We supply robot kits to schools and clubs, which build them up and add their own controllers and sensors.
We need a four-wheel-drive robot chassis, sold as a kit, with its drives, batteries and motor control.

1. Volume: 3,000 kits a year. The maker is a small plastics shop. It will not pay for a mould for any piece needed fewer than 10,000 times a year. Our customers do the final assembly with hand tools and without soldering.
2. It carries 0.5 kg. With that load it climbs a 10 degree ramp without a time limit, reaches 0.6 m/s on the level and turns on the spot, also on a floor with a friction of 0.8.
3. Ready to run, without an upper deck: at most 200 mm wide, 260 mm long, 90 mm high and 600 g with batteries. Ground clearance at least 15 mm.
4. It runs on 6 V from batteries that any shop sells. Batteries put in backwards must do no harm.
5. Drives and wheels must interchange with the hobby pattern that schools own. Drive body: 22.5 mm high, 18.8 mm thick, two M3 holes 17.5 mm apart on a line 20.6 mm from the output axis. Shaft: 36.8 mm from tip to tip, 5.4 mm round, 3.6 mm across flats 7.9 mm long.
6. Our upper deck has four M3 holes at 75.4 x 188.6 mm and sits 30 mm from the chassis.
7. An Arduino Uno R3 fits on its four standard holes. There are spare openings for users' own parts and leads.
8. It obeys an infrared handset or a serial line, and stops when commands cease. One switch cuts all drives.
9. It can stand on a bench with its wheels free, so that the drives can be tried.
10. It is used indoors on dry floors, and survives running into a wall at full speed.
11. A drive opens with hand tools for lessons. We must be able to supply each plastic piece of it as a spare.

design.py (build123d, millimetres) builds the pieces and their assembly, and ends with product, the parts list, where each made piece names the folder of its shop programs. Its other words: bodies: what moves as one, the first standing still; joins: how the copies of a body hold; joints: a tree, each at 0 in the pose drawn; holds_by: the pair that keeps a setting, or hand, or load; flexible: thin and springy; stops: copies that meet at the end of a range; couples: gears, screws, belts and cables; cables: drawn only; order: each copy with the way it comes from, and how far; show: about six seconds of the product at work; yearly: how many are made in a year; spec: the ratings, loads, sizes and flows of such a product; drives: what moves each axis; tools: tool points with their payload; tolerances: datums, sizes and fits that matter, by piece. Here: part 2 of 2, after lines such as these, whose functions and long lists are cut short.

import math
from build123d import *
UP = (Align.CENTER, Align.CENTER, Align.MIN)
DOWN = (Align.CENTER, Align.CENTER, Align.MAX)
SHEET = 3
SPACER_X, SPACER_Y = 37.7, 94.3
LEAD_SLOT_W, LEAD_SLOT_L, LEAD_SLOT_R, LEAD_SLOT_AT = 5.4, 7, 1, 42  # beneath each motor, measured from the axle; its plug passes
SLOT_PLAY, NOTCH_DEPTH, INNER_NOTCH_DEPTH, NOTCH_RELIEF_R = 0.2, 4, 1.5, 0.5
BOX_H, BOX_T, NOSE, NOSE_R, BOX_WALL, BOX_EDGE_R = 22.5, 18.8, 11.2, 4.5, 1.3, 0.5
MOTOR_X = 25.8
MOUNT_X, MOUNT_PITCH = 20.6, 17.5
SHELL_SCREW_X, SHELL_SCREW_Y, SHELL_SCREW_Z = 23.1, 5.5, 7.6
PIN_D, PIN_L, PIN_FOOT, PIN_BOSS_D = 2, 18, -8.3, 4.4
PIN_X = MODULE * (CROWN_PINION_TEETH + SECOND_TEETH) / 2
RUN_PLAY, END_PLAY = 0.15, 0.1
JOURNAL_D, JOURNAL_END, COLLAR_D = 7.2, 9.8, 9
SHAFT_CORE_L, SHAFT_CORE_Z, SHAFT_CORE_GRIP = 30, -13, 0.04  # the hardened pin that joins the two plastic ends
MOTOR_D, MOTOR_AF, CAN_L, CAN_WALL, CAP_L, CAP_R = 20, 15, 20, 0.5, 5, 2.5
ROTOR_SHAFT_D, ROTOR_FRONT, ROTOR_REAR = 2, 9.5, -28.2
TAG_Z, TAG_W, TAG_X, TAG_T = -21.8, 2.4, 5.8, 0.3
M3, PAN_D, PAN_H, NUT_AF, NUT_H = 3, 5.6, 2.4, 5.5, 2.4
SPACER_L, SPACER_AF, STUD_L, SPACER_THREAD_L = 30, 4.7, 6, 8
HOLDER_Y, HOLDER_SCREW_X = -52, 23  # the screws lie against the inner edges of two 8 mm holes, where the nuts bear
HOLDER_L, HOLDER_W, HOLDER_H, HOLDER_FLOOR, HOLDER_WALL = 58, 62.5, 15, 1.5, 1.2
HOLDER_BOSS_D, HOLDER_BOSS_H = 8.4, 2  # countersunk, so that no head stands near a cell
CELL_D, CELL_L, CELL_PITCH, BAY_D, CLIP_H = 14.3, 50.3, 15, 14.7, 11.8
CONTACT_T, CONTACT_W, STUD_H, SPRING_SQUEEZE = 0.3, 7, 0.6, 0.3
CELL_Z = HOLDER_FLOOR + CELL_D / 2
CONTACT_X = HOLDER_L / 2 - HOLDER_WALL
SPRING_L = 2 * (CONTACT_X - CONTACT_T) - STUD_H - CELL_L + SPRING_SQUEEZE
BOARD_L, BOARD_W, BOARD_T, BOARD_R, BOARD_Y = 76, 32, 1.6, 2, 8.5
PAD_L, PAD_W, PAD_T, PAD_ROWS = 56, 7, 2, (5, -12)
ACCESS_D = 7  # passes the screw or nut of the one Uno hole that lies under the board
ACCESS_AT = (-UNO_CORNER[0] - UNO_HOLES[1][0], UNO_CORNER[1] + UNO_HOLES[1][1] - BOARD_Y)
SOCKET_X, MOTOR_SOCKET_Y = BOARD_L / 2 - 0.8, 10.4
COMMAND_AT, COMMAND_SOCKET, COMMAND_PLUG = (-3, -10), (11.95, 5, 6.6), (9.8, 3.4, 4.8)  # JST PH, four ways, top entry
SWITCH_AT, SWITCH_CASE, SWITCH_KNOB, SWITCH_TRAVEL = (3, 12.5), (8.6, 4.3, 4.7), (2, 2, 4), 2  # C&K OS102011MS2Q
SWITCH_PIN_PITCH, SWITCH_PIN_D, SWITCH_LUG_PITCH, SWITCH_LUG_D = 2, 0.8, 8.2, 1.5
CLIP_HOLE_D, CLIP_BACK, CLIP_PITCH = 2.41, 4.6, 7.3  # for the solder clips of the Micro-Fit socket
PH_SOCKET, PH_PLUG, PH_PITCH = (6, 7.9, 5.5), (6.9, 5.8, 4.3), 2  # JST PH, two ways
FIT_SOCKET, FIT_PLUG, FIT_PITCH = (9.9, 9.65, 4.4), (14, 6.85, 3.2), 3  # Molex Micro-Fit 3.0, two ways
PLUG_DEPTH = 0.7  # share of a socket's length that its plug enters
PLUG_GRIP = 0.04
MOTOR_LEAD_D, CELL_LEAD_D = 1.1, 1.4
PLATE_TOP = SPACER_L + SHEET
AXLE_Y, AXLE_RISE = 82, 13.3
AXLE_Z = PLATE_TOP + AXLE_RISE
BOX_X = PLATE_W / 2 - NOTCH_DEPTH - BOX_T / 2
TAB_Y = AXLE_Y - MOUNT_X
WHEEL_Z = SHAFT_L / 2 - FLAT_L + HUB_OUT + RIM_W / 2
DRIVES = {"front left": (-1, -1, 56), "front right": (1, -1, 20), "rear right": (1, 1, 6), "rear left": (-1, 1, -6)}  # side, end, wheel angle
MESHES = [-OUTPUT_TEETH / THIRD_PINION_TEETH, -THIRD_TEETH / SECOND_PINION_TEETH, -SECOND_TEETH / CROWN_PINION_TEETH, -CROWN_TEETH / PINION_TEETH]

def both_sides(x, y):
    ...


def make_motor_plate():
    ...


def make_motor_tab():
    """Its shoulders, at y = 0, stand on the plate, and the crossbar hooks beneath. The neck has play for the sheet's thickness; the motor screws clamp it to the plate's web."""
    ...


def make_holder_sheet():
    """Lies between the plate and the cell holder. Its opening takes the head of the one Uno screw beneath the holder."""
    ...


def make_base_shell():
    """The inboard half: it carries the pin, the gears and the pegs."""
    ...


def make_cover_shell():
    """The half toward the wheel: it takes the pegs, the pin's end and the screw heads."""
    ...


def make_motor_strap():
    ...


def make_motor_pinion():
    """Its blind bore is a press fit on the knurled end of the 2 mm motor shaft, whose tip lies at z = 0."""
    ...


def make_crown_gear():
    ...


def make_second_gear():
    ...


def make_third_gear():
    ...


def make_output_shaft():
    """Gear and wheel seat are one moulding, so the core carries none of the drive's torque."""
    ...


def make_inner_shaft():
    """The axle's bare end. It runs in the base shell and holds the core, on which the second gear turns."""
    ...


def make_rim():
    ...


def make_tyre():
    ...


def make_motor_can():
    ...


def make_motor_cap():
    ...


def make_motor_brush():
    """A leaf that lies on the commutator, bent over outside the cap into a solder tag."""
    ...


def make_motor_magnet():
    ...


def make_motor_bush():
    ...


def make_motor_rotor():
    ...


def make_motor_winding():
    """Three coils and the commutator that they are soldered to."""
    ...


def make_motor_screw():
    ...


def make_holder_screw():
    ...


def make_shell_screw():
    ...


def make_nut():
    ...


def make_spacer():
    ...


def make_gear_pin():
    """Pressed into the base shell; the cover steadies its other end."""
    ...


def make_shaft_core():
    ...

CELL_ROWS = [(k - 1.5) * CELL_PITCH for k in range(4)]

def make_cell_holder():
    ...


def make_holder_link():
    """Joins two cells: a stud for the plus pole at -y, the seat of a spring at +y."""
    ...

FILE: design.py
def holder_tag(stud):
    with BuildPart() as tag:
        Cylinder(CONTACT_W / 2, CONTACT_T, align=UP)
        Cylinder(1, HOLDER_WALL, align=DOWN)
        with Locations((0, 0, -HOLDER_WALL)):
            Cylinder(2, 2 * CONTACT_T, align=DOWN)
        if stud:
            Cylinder(2, CONTACT_T + STUD_H, align=UP)
    return tag.part


def make_holder_plus_tag():
    return holder_tag(stud=True)


def make_holder_minus_tag():
    return holder_tag(stud=False)


def make_holder_spring():
    with BuildPart() as spring:
        with BuildSketch(Plane.XZ):
            Polygon((2.8, 0), (3.4, 0), (2.2, SPRING_L), (1.6, SPRING_L), align=None)
        revolve(axis=Axis.Z)
    return spring.part


def make_cell():
    with BuildPart() as cell:
        Cylinder(CELL_D / 2, CELL_L - 1.2, align=UP)
        chamfer(cell.edges().filter_by(GeomType.CIRCLE), 0.4)
        Cylinder(2.55, CELL_L, align=UP)
    return cell.part


def make_driver_board():
    with BuildPart() as board:
        with BuildSketch():
            RectangleRounded(BOARD_L, BOARD_W, BOARD_R)
            with Locations(*both_sides(SOCKET_X - CLIP_BACK, CLIP_PITCH / 2)):
                Circle(CLIP_HOLE_D / 2, mode=Mode.SUBTRACT)
            with Locations(ACCESS_AT):
                Circle(ACCESS_D / 2, mode=Mode.SUBTRACT)
            for d, pitch, count in ((SWITCH_PIN_D, SWITCH_PIN_PITCH, 3), (SWITCH_LUG_D, SWITCH_LUG_PITCH, 2)):
                with Locations(SWITCH_AT), GridLocations(pitch, 0, count, 1):
                    Circle(d / 2, mode=Mode.SUBTRACT)
        extrude(amount=BOARD_T)
    return board.part


def make_foam_pad():
    with BuildPart() as pad:
        Box(PAD_L, PAD_W, PAD_T, align=DOWN)
    return pad.part


def plug_body(socket, plug, pitch):
    """A keyed plug as it sits in its socket, whose mouth lies at x = 0 and faces +x."""
    with BuildPart() as body:
        with Locations((-PLUG_DEPTH * socket[0], 0, socket[2] / 2)):
            Box(*plug, align=(Align.MIN, Align.CENTER, Align.CENTER))
            Box(plug[0], pitch, socket[2] / 2, align=(Align.MIN, Align.CENTER, Align.MIN))
    return body.part


def socket_body(socket, plug, pitch):
    with BuildPart() as body:
        Box(*socket, align=(Align.MAX, Align.CENTER, Align.MIN))
        add(plug_body(socket, (plug[0], plug[1] - PLUG_GRIP, plug[2]), pitch), mode=Mode.SUBTRACT)
    return body.part


def make_motor_socket():
    return socket_body(PH_SOCKET, PH_PLUG, PH_PITCH)


def make_motor_plug():
    return plug_body(PH_SOCKET, PH_PLUG, PH_PITCH)


def make_battery_socket():
    return socket_body(FIT_SOCKET, FIT_PLUG, FIT_PITCH)


def make_battery_plug():
    return plug_body(FIT_SOCKET, FIT_PLUG, FIT_PITCH)


def make_command_socket():
    """Open upward, with a keyway: it takes the plug of a controller or a radio module."""
    with BuildPart() as socket:
        Box(*COMMAND_SOCKET, align=UP)
        with Locations((0, 0, COMMAND_SOCKET[2])):
            Box(*COMMAND_PLUG, align=DOWN, mode=Mode.SUBTRACT)
            Box(3 * PH_PITCH, COMMAND_SOCKET[1], COMMAND_PLUG[2], align=(Align.CENTER, Align.MAX, Align.MAX), mode=Mode.SUBTRACT)
    return socket.part


def make_stop_switch():
    with BuildPart() as case:
        Box(*SWITCH_CASE, align=UP)
        with Locations((0, 0, SWITCH_CASE[2])):
            Box(SWITCH_KNOB[0] + SWITCH_TRAVEL, SWITCH_KNOB[1] + END_PLAY, SWITCH_KNOB[2] / 2, align=DOWN, mode=Mode.SUBTRACT)
    return case.part


def make_stop_switch_knob():
    """From the top of the case, where it stands proud of every other part of the board."""
    with BuildPart() as knob:
        with Locations((0, 0, -SWITCH_KNOB[2] / 2)):
            Box(*SWITCH_KNOB[:2], 1.5 * SWITCH_KNOB[2], align=UP)
    return knob.part


# ---------------------------------------------------------------- places


class Drive:
    """The places of one gearmotor's pieces, with each gear turned to mesh at the wheel's angle."""

    def __init__(self, number, name):
        self.number, self.name = number, name
        self.side, self.end, wheel = DRIVES[name]
        self.box = Plane((self.side * BOX_X, self.end * AXLE_Y, AXLE_Z), x_dir=(0, -self.end, 0), z_dir=(self.side, 0, 0)).location
        third, second, crown, rotor = (wheel * math.prod(MESHES[:k]) for k in (1, 2, 3, 4))
        self.pin = self.box * Pos(PIN_X, 0, 0)
        self.output, self.second = self.box * Rot(0, 0, wheel), self.box * Rot(0, 0, second)
        self.third, self.crown = self.pin * Rot(0, 0, third), self.pin * Rot(0, 0, crown)
        self.wheel = self.output * Pos(0, 0, WHEEL_Z)
        motor_axis = self.box * Pos(MOTOR_X, 0, 0) * Rot(0, -90, 0)
        self.motor, self.rotor = motor_axis * Rot(0, 0, 90 * self.side * self.end), motor_axis * Rot(0, 0, rotor)
        self.tabs = [Plane((self.side * (BOX_X + x), self.end * TAB_Y, PLATE_TOP), x_dir=(0, self.side, 0), z_dir=(self.side, 0, 0)).location for x in (-BOX_T / 2 - SHEET, BOX_T / 2)]
        self.mounts = [self.box * Pos(x, y, 0) for x, y in both_sides(MOUNT_X, MOUNT_PITCH / 2)]
        self.socket = BOARD * Pos(-self.side * SOCKET_X, self.end * MOTOR_SOCKET_Y, BOARD_T) * Rot(0, 0, 90 + 90 * self.side)


BOARD = Pos(0, BOARD_Y, SPACER_L - PAD_T) * Rot(0, 180, 0)
BATTERY_SOCKET = BOARD * Pos(SOCKET_X, 0, BOARD_T)
SWITCH = BOARD * Pos(*SWITCH_AT, BOARD_T)
KNOB = SWITCH * Pos(-SWITCH_TRAVEL / 2, 0, SWITCH_CASE[2])
HOLDER_SHEET = Pos(0, HOLDER_Y, SPACER_L - SHEET)
HOLDER = HOLDER_SHEET * Rot(0, 180, 0)
drives = [Drive(number, name) for number, name in enumerate(DRIVES, 1)]


def holder_wall(way, y):
    """On the inside of the holder's end wall at x * way, with z toward the cells."""
    return HOLDER * Pos(way * CONTACT_X, y, CELL_Z) * Rot(0, -90 * way, 0)


PLUS_WAYS = [-1, 1, -1, 1]  # the end at which each cell's plus pole lies

if __name__ == "__main__":
    tab, base, cover, strap = make_motor_tab(), make_base_shell(), make_cover_shell(), make_motor_strap()
    pinion, crown, second, third, shaft = make_motor_pinion(), make_crown_gear(), make_second_gear(), make_third_gear(), make_output_shaft()
    can, cap, brush, magnet, bush = make_motor_can(), make_motor_cap(), make_motor_brush(), make_motor_magnet(), make_motor_bush()
    rotor, winding, core, inner, rim, tyre = make_motor_rotor(), make_motor_winding(), make_shaft_core(), make_inner_shaft(), make_rim(), make_tyre()
    pin, shell_screw, motor_screw, holder_screw, nut, spacer = make_gear_pin(), make_shell_screw(), make_motor_screw(), make_holder_screw(), make_nut(), make_spacer()
    link, spring, cell, pad, motor_socket, motor_plug = make_holder_link(), make_holder_spring(), make_cell(), make_foam_pad(), make_motor_socket(), make_motor_plug()
    assembly = Compound(children=[
        Pos(0, 0, SPACER_L) * make_motor_plate(),  # Motor plate-1
        *[place * tab for d in drives for place in d.tabs],  # Motor tab
        *[d.box * Rot(180, 0, 0) * base for d in drives],  # Base shell
        *[d.box * cover for d in drives],  # Cover shell
        *[d.pin * Pos(0, 0, PIN_FOOT) * pin for d in drives],  # Gear pin
        *[d.box * Pos(x, y, SHELL_SCREW_Z) * shell_screw for d in drives for x, y in both_sides(SHELL_SCREW_X, SHELL_SCREW_Y)],  # Shell screw
        *[d.crown * crown for d in drives],  # Crown gear
        *[d.second * second for d in drives],  # Second gear
        *[d.third * third for d in drives],  # Third gear
        *[d.output * shaft for d in drives],  # Output shaft
        *[d.output * Pos(0, 0, SHAFT_CORE_Z) * core for d in drives],  # Shaft core
        *[d.output * inner for d in drives],  # Inner shaft
        *[d.motor * can for d in drives],  # Motor can
        *[d.motor * cap for d in drives],  # Motor cap
        *[d.motor * bush for d in drives],  # Motor bush
        *[d.motor * Rot(0, 0, turn) * magnet for d in drives for turn in (0, 180)],  # Motor magnet
        *[d.motor * Pos(0, 0, TAG_Z) * Rot(0, turn, 0) * brush for d in drives for turn in (0, 180)],  # Motor brush
        *[d.rotor * rotor for d in drives],  # Motor rotor
        *[d.rotor * winding for d in drives],  # Motor winding
        *[d.rotor * Pos(0, 0, ROTOR_FRONT) * pinion for d in drives],  # Motor pinion
        *[d.box * strap for d in drives],  # Motor strap
        *[d.wheel * rim for d in drives],  # Rim
        *[d.wheel * tyre for d in drives],  # Tyre
        *[mount * Pos(0, 0, BOX_T / 2 + SHEET) * motor_screw for d in drives for mount in d.mounts],  # Motor screw
        *[mount * Pos(0, 0, -BOX_T / 2 - SHEET) * Rot(180, 0, 0) * nut for d in drives for mount in d.mounts],  # Nut
        *[Pos(d.side * SPACER_X, d.end * SPACER_Y, SPACER_L) * spacer for d in drives],  # Spacer
        *[Pos(d.side * SPACER_X, d.end * SPACER_Y, PLATE_TOP) * Rot(0, 0, 30) * nut for d in drives],  # Nut
        HOLDER_SHEET * make_holder_sheet(),  # Holder sheet-1
        HOLDER * make_cell_holder(),  # Cell holder-1
        *[HOLDER * Pos(way * HOLDER_SCREW_X, 0, HOLDER_BOSS_H) * holder_screw for way in (1, -1)],  # Holder screw
        *[Pos(way * HOLDER_SCREW_X, HOLDER_Y, PLATE_TOP) * nut for way in (-1, 1)],  # Nut
        *[holder_wall(way, y + CELL_PITCH / 2) * link for way, y in zip(PLUS_WAYS, CELL_ROWS[:3])],  # Holder link
        holder_wall(1, CELL_ROWS[-1]) * make_holder_plus_tag(),  # Holder plus tag-1
        holder_wall(1, CELL_ROWS[0]) * make_holder_minus_tag(),  # Holder minus tag-1
        *[holder_wall(-way, y) * Pos(0, 0, CONTACT_T) * spring for way, y in zip(PLUS_WAYS, CELL_ROWS)],  # Holder spring
        *[holder_wall(way, y) * Pos(0, 0, CONTACT_T + STUD_H + CELL_L) * Rot(180, 0, 0) * cell for way, y in zip(PLUS_WAYS, CELL_ROWS)],  # Cell
        *[BOARD * Pos(0, y, 0) * pad for y in PAD_ROWS],  # Foam pad
        BOARD * make_driver_board(),  # Driver board-1
        *[d.socket * motor_socket for d in drives],  # Motor socket
        *[d.socket * motor_plug for d in drives],  # Motor plug
        BATTERY_SOCKET * make_battery_socket(),  # Battery socket-1
        BATTERY_SOCKET * make_battery_plug(),  # Battery plug-1
        BOARD * Pos(*COMMAND_AT, BOARD_T) * make_command_socket(),  # Command socket-1
        SWITCH * make_stop_switch(),  # Stop switch-1
        KNOB * make_stop_switch_knob(),  # Stop switch knob-1
    ])


# ---------------------------------------------------------------- product


def at(place):
    return [round(v, 3) for v in place.position]


def way(place, sign=1):
    return [round(sign * v, 3) + 0 for v in place.z_axis.direction]


def one(piece, d):
    return f"{piece}-{d.number}"


def two(piece, d):
    return [f"{piece}-{2 * d.number - 1}", f"{piece}-{2 * d.number}"]


def every(piece, count, first=1):
    return [f"{piece}-{k}" for k in range(first, first + count)]


STAGES = [("wheel", "Output shaft"), ("third gear", "Third gear"), ("second gear", "Second gear"), ("crown gear", "Crown gear"), ("rotor", "Motor pinion")]


def drive_bodies(d):
    bodies = {f"{d.name} {stage}": [one(piece, d)] for stage, piece in STAGES}
    bodies[f"{d.name} wheel"] += [one("Shaft core", d), one("Inner shaft", d), one("Rim", d), one("Tyre", d)]
    bodies[f"{d.name} rotor"] += [one("Motor rotor", d), one("Motor winding", d)]
    return bodies


def drive_joints(d):
    places = [d.output, d.third, d.second, d.crown, d.rotor]
    return [{"name": f"{d.name} {stage}", "type": "hinge", "on": "chassis", "moves": f"{d.name} {stage}", "at": at(place), "axis": way(place, d.side)} for (stage, _), place in zip(STAGES, places)]


def drive_couples(d):
    return [{"follows": f"{d.name} {fast}", "drive": f"{d.name} {slow}", "ratio": ratio, "between": [one(fast_piece, d), one(slow_piece, d)]}
            for (slow, slow_piece), (fast, fast_piece), ratio in zip(STAGES, STAGES[1:], MESHES)]


def drive_joins(d):
    return [[one("Shaft core", d), one("Output shaft", d), "press"], [one("Shaft core", d), one("Inner shaft", d), "press"],
            [one("Gear pin", d), one("Base shell", d), "press"], [one("Motor pinion", d), one("Motor rotor", d), "press"],
            # The strap is stretched and hooked on both shells
            [one("Motor strap", d), one("Base shell", d), "snap"], [one("Motor strap", d), one("Cover shell", d), "snap"],
            # The flats drive the wheel. The hub's two thin jaws, drawn closer than the flats, keep it on the shaft with about 40 N.
            [one("Rim", d), one("Output shaft", d), "press"],
            # The tyre is stretched over a flange, stays 2 % tight on its seat and drives by friction
            [one("Tyre", d), one("Rim", d), "snap"],
            [one("Motor socket", d), "Driver board-1", "solder"], [one("Motor plug", d), one("Motor socket", d), "press"]]


def put(copies, direction=None, travel=None):
    step = {"put": [copies] if isinstance(copies, str) else copies}
    return step | {"from": direction, "travel": travel} if direction else step


def drive_groups(d):
    """The motor with its pinion, the inner shaft with its core, the gearmotor and the wheel are built aside."""
    outward, rearward = way(d.box), way(d.motor, -1)
    motor = [one(piece, d) for piece in ("Motor can", "Motor cap", "Motor bush", "Motor rotor", "Motor winding")] + two("Motor magnet", d) + two("Motor brush", d)
    return [{"group": f"{d.name} motor", "steps": [put(motor), put(one("Motor pinion", d), way(d.motor), 10)]},
            {"group": f"{d.name} cored shaft", "steps": [put(one("Inner shaft", d)), put(one("Shaft core", d), outward, 15)]},
            # Each gear goes onto a pin that already stands. With the inner shaft's tip on an anvil, the output shaft
            # is pressed down to a 0.2 feeler on the second gear, which sets that gear's end play.
            {"group": f"{d.name} gearmotor", "steps": [
                put(one("Base shell", d)),
                put(one("Gear pin", d), outward, 40), put(one("Crown gear", d), outward, 40), put(f"@{d.name} cored shaft", outward, 40),
                *[put(one(piece, d), outward, 40) for piece in ("Second gear", "Third gear", "Output shaft", "Cover shell")],
                put(two("Shell screw", d), outward, 20), put(f"@{d.name} motor", rearward, 30), put(one("Motor strap", d), rearward, 30)]},
            {"group": f"{d.name} tyred rim", "steps": [put(one("Rim", d)), put(one("Tyre", d), outward, 30)]}]


def drive_mounting(d):
    inner, outer = two("Motor tab", d)
    return [{"put": [inner], "path": [[-d.side * INNER_NOTCH_DEPTH, 0, 0], [0, 0, -35]]}, put(outer, way(d.box), 8), put(f"@{d.name} gearmotor", [0, 0, 1], 35),
            put(two("Motor screw", d), way(d.box), 35), put(two("Nut", d), way(d.box, -1), 8)]


def lead(d, colour, points):
    return {"d": d, "finish": f"{colour} plastic", "through": [["chassis", [round(v, 2) for v in point], list(direction)] for point, direction in points]}


def motor_leads(d):
    """From the two solder tags, the red one behind the strap, under the can, through the plate and along its underside to the plug. Red is pin 1 of every plug."""
    x, tags = d.side * BOX_X, -d.end
    flat_x, tag_y, hole_y = x + tags * (MOTOR_AF / 2 + 0.6), d.end * (AXLE_Y - MOTOR_X + TAG_Z), d.end * (AXLE_Y - LEAD_SLOT_AT)
    plug = d.socket * Pos(PH_PLUG[0] - PLUG_DEPTH * PH_SOCKET[0], 0, PH_SOCKET[2] / 2)
    plug_x, plug_y, plug_z = at(plug)
    leads = []
    for colour, row in (("red", 1), ("black", -1)):
        y, lane = hole_y + row * d.end * 0.8, -row * d.end * PH_PITCH / 2
        tag = [((flat_x, tag_y, AXLE_Z + row * TAG_X), (0, d.end, -1))]
        down = [((flat_x, y, AXLE_Z - TAG_X), (0, 0, -1))] if row > 0 else []
        leads.append(lead(MOTOR_LEAD_D, colour, tag + down + [
            ((x + tags * 4.2, y, PLATE_TOP + 2.4), (-tags, 0, -0.4)), ((x + tags * 0.3, y, SPACER_L + 0.5), (0, 0, -1)),
            ((x + lane - d.side, y - d.end * 7, plug_z), (-d.side * 0.2, -d.end, 0)),
            ((plug_x, plug_y + row * d.side * PH_PITCH / 2, plug_z), (-d.side, 0, 0))]))
    return leads


def cell_leads():
    """From the holder's tags along its end wall, round to the battery plug."""
    plug_x, plug_y, plug_z = at(BATTERY_SOCKET * Pos(FIT_PLUG[0] - PLUG_DEPTH * FIT_SOCKET[0], 0, FIT_SOCKET[2] / 2))
    tag_x, z, leads = -HOLDER_L / 2 - 2 * CONTACT_T, SPACER_L - SHEET - CELL_Z, []
    for colour, row, lane in (("red", CELL_ROWS[-1], 1), ("black", CELL_ROWS[0], -1)):
        y = plug_y - lane * FIT_PITCH / 2
        leads.append(lead(CELL_LEAD_D, colour, [
            ((tag_x, HOLDER_Y + row, z), (-1, 0.5, 0)), ((tag_x - 7 + lane, HOLDER_Y + row + 12, z), (0, 1, 0)),
            ((plug_x - 6.5 + lane, y - 6.5 + lane, z + SHEET + 1), (0, 1, 0.3)), ((plug_x, y, plug_z), (1, 0, 0))]))
    return leads


def run(left, right, seconds):
    return {"move": {f"{d.name} wheel": left if d.side < 0 else right for d in drives}, "seconds": seconds}


HOLDER_PARTS = ["Cell holder-1", *every("Holder link", 3), "Holder plus tag-1", "Holder minus tag-1", *every("Holder spring", 4)]
SWITCH_PARTS = ["Stop switch-1", "Stop switch knob-1"]
MOTOR = "brushed DC motor, 130 frame, 6 V 12000 rpm, 1.2 A stalled, knurled shaft"
HOLDER_UNIT = "cell holder for 4 x AA, 6 V, with spring contacts, plus contacts set back between ribs, and solder tags"
SWITCH_UNIT = "slide switch C&K OS102011MS2QN1 with detent, 12 V 0.1 A"
BLUE, YELLOW, WHITE = "#2f8cf5 plastic", "#f0e62a plastic", "#f2f0e8 plastic"
product = {
    "name": "Robot chassis",
    "yearly": 3000,
    "pieces": {
        "Motor plate": {"folder": "motor_plate", "material": "acrylic", "finish": BLUE},
        "Motor tab": {"folder": "motor_tab", "material": "acrylic", "finish": BLUE},
        "Holder sheet": {"folder": "holder_sheet", "material": "acrylic", "finish": BLUE},
        "Base shell": {"folder": "base_shell", "material": "ABS", "finish": YELLOW},
        "Cover shell": {"folder": "cover_shell", "material": "ABS", "finish": YELLOW},
        "Motor pinion": {"folder": "motor_pinion", "material": "PA6", "finish": WHITE},
        "Crown gear": {"folder": "crown_gear", "material": "acetal (POM)", "finish": WHITE},
        "Second gear": {"folder": "second_gear", "material": "PA6", "finish": WHITE},
        "Third gear": {"folder": "third_gear", "material": "acetal (POM)", "finish": WHITE},
        "Output shaft": {"folder": "output_shaft", "material": "acetal (POM)", "finish": WHITE},
        "Inner shaft": {"folder": "inner_shaft", "material": "acetal (POM)", "finish": WHITE},
        "Motor strap": {"folder": "motor_strap", "material": "TPU", "finish": "clear", "flexible": True},
        "Rim": {"folder": "rim", "material": "PA6-GF30", "finish": "#dcd81e plastic"},
        "Tyre": {"folder": "tyre", "material": "rubber NR", "finish": "black rubber"},
        "Driver board": {"folder": "driver_board", "material": "FR4", "finish": "green plastic"},
        "Motor can": {"bought": MOTOR, "material": "steel", "finish": "zinc steel", "grams": 5.5},
        "Motor cap": {"bought": MOTOR, "material": "PA6", "finish": "black plastic", "grams": 1},
        "Motor bush": {"bought": MOTOR, "material": "bronze", "finish": "brass", "grams": 0.2},
        "Motor magnet": {"bought": MOTOR, "material": "ferrite", "finish": "dark grey paint", "grams": 2},
        "Motor brush": {"bought": MOTOR, "material": "copper", "finish": "copper", "grams": 0.1},
        "Motor rotor": {"bought": MOTOR, "material": "steel", "finish": "steel", "grams": 4.3},
        "Motor winding": {"bought": MOTOR, "material": "copper", "finish": "copper", "grams": 2.5},
        "Gear pin": {"bought": "ISO2338 2x18"},
        "Shaft core": {"bought": "hardened dowel pin, ISO 8734, 2 x 30", "material": "bearing steel 100Cr6", "finish": "steel", "grams": 0.74},
        "Shell screw": {"bought": "TAPPING 1.7x14"},
        "Motor screw": {"bought": "ISO7045 M3x30"},
        "Holder screw": {"bought": "ISO10642 M3x12", "finish": "zinc steel"},
        "Nut": {"bought": "ISO4032 M3"},
        "Spacer": {"bought": "hexagon spacer M3 x 30, male-female", "material": "brass", "finish": "brass", "grams": 4.7,
                   "threads": [{"male": True, "d": M3, "pitch": 0.5, "from": [0, 0, 0], "to": [0, 0, STUD_L]},
                               {"male": False, "d": M3, "pitch": 0.5, "from": [0, 0, -SPACER_L], "to": [0, 0, SPACER_THREAD_L - SPACER_L]}]},
        "Cell holder": {"bought": HOLDER_UNIT, "material": "PP", "finish": "black plastic", "grams": 11},
        "Holder link": {"bought": HOLDER_UNIT, "material": "steel", "finish": "nickel", "grams": 0.4},
        "Holder plus tag": {"bought": HOLDER_UNIT, "material": "brass", "finish": "nickel", "grams": 0.2},
        "Holder minus tag": {"bought": HOLDER_UNIT, "material": "brass", "finish": "nickel", "grams": 0.2},
        "Holder spring": {"bought": HOLDER_UNIT, "material": "spring steel", "finish": "nickel", "grams": 0.2, "flexible": True},
        "Cell": {"bought": "CELL AA", "finish": "black paint", "grams": 23},
        "Foam pad": {"bought": "double-sided adhesive foam pad 56 x 7 x 2", "material": "foam", "finish": "dark grey rubber", "grams": 0.4},
        "Motor socket": {"bought": "JST S2B-PH-SM4-TB socket, 2 A", "material": "PA6", "finish": WHITE, "grams": 0.3},
        "Motor plug": {"bought": "JST PHR-2 plug with crimp contacts, 2 A", "material": "PA6", "finish": WHITE, "grams": 0.2},
        "Battery socket": {"bought": "Molex Micro-Fit 43650-0210 socket, 5 A", "material": "PA6", "finish": "black plastic", "grams": 0.7},
        "Battery plug": {"bought": "Molex Micro-Fit 43645-0200 plug with crimp contacts, 5 A", "material": "PA6", "finish": "black plastic", "grams": 0.6},
        "Command socket": {"bought": "JST B4B-PH-SM4-TB socket, 2 A", "material": "PA6", "finish": WHITE, "grams": 0.4},
        "Stop switch": {"bought": SWITCH_UNIT, "material": "steel", "finish": "nickel", "grams": 0.4},
        "Stop switch knob": {"bought": SWITCH_UNIT, "material": "acetal (POM)", "finish": "black plastic", "grams": 0.1},
    },
    "bodies": {"chassis": ["Motor plate-1"], "stop knob": ["Stop switch knob-1"]} | {name: copies for d in drives for name, copies in drive_bodies(d).items()},
    "joins": [join for d in drives for join in drive_joins(d)] + [[cell, "Cell holder-1", "snap"] for cell in every("Cell", 4)] + [
        *[[pad, other, "glue"] for pad in every("Foam pad", 2) for other in ("Motor plate-1", "Driver board-1")],
        ["Command socket-1", "Driver board-1", "solder"], ["Stop switch-1", "Driver board-1", "solder"],
        ["Battery socket-1", "Driver board-1", "solder"], ["Battery plug-1", "Battery socket-1", "press"]],
    "joints": [joint for d in drives for joint in drive_joints(d)] + [
        {"name": "stop switch", "type": "slide", "on": "chassis", "moves": "stop knob", "at": at(KNOB), "axis": [-1, 0, 0], "range": [0, SWITCH_TRAVEL], "holds_by": SWITCH_PARTS}],
    "stops": [{"joint": "stop switch", "at": end, "between": SWITCH_PARTS} for end in (0, SWITCH_TRAVEL)],
    "couples": [couple for d in drives for couple in drive_couples(d)],
    # 12000 rpm through 48:1 is 250 rpm without load. Rated is what the motor bears for good: 0.45 A, 1 W in its winding.
    "drives": [{"joint": f"{d.name} wheel", "by": [one("Motor can", d), one("Motor rotor", d)], "rated": 0.027, "peak": 0.078, "speed": 1500, "brake": False} for d in drives],
    #   VBAT  4 x AA, 6 V, 1.8 A at rated load, 2.5 A in a laden spin, 4.6 A at most: holder tags, 22 AWG pair, Micro-Fit plug (5 A) in J5,
    #         resettable fuse F1 against shorts (holds 3 A, trips at 5 A)
    #   VM    6 V: VBAT through Q1, which the stop switch SW1 turns on and off, and Q2, which blocks reversed cells; it alone feeds the bridges
    #   Left  a bridge each (Q32 to Q39) for J1, the front motor, and J4, the rear one, on 26 AWG pairs
    #   Right a bridge each (Q42 to Q49) for J2, the front motor, and J3, the rear one, on 26 AWG pairs
    #         Each bridge returns through its own 0.1 ohm shunt. U1 reads all four, and stops the drives
    #         when one motor has had over 0.65 A for 2 s, or over 0.45 A on average for a minute.
    #   +3V3  10 mA: VM through U2 to the controller U1, which gives each side two PWM lines, and to the infrared receiver U5
    #   VOUT  6 V, 0.5 A: VM through diode D1 and fuse F2 to the command socket J6 (VOUT, GND, RX, TX), for an Uno or a radio module
    #         D1 keeps an Uno's own supply off the bridges and the cells.
    #         U1 obeys the handset or J6, and stops the drives 0.3 s after the last command. No brakes or encoders.
    "tools": [{"on": "Motor plate-1", "at": [0, 0, SPACER_L], "payload_kg": 0.5}],
    "cables": [cable for d in drives for cable in motor_leads(d)] + cell_leads(),
    # Also: the gears are greased, each plug goes down through its slot before its gearmotor is set in, each nut gets
    # a dab of locking varnish, and a thumb backs the shaft's inner end while its wheel is pushed on
    "order": [
        put("Motor plate-1"),
        *[step for d in drives for step in drive_groups(d)[:-1]],
        put(every("Spacer", 4), [0, 0, -1], 10), put(every("Nut", 4, 9), [0, 0, 1], 8),
        put("Holder sheet-1", [0, 0, -1], 20), put(HOLDER_PARTS, [0, 0, -1], 20), put(every("Holder screw", 2), [0, 0, -1], 25), put(every("Nut", 2, 13), [0, 0, 1], 8),
        *[step for d in drives for step in drive_mounting(d)],
        {"group": "driver", "steps": [put("Driver board-1"), put([*every("Motor socket", 4), "Battery socket-1", "Command socket-1"], [0, 0, -1], 10),
                                      put(SWITCH_PARTS, [0, 0, -1], 10), put(every("Foam pad", 2), [0, 0, 1], 10)]},
        put("@driver", [0, 0, -1], 20),
        *[put(one("Motor plug", d), [d.side, 0, 0], 8) for d in drives], put("Battery plug-1", [-1, 0, 0], 10),
        *[put(cell, [0, 0, -1], 20) for cell in every("Cell", 4)],
        *[step for d in drives for step in (drive_groups(d)[-1], put(f"@{d.name} tyred rim", way(d.box), 15))],
    ],
    "show": [run(540, 540, 2), run(270, 810, 1.3), run(540, 540, 1.3), run(0, 0, 2)],
    # The grip on the core holds the output shaft where it was pressed to
    "tolerances": {"Output shaft": {"features": [{"at": [0, 0, JOURNAL_END], "d": PIN_D - SHAFT_CORE_GRIP, "size": [-0.04, 0.025]}]}},
    # Loads: a motor stalled, and a wheel that meets a wall at full speed.
    "spec": {"size": [180, None, None], "grams": 518, "volts": 6,
             "loads": [{"joint": "front left wheel", "newton_metres": 0.095}, {"on": "Rim-1", "newtons": 40, "way": [0, 1, 0], "at": at(drives[0].wheel)}]},
}
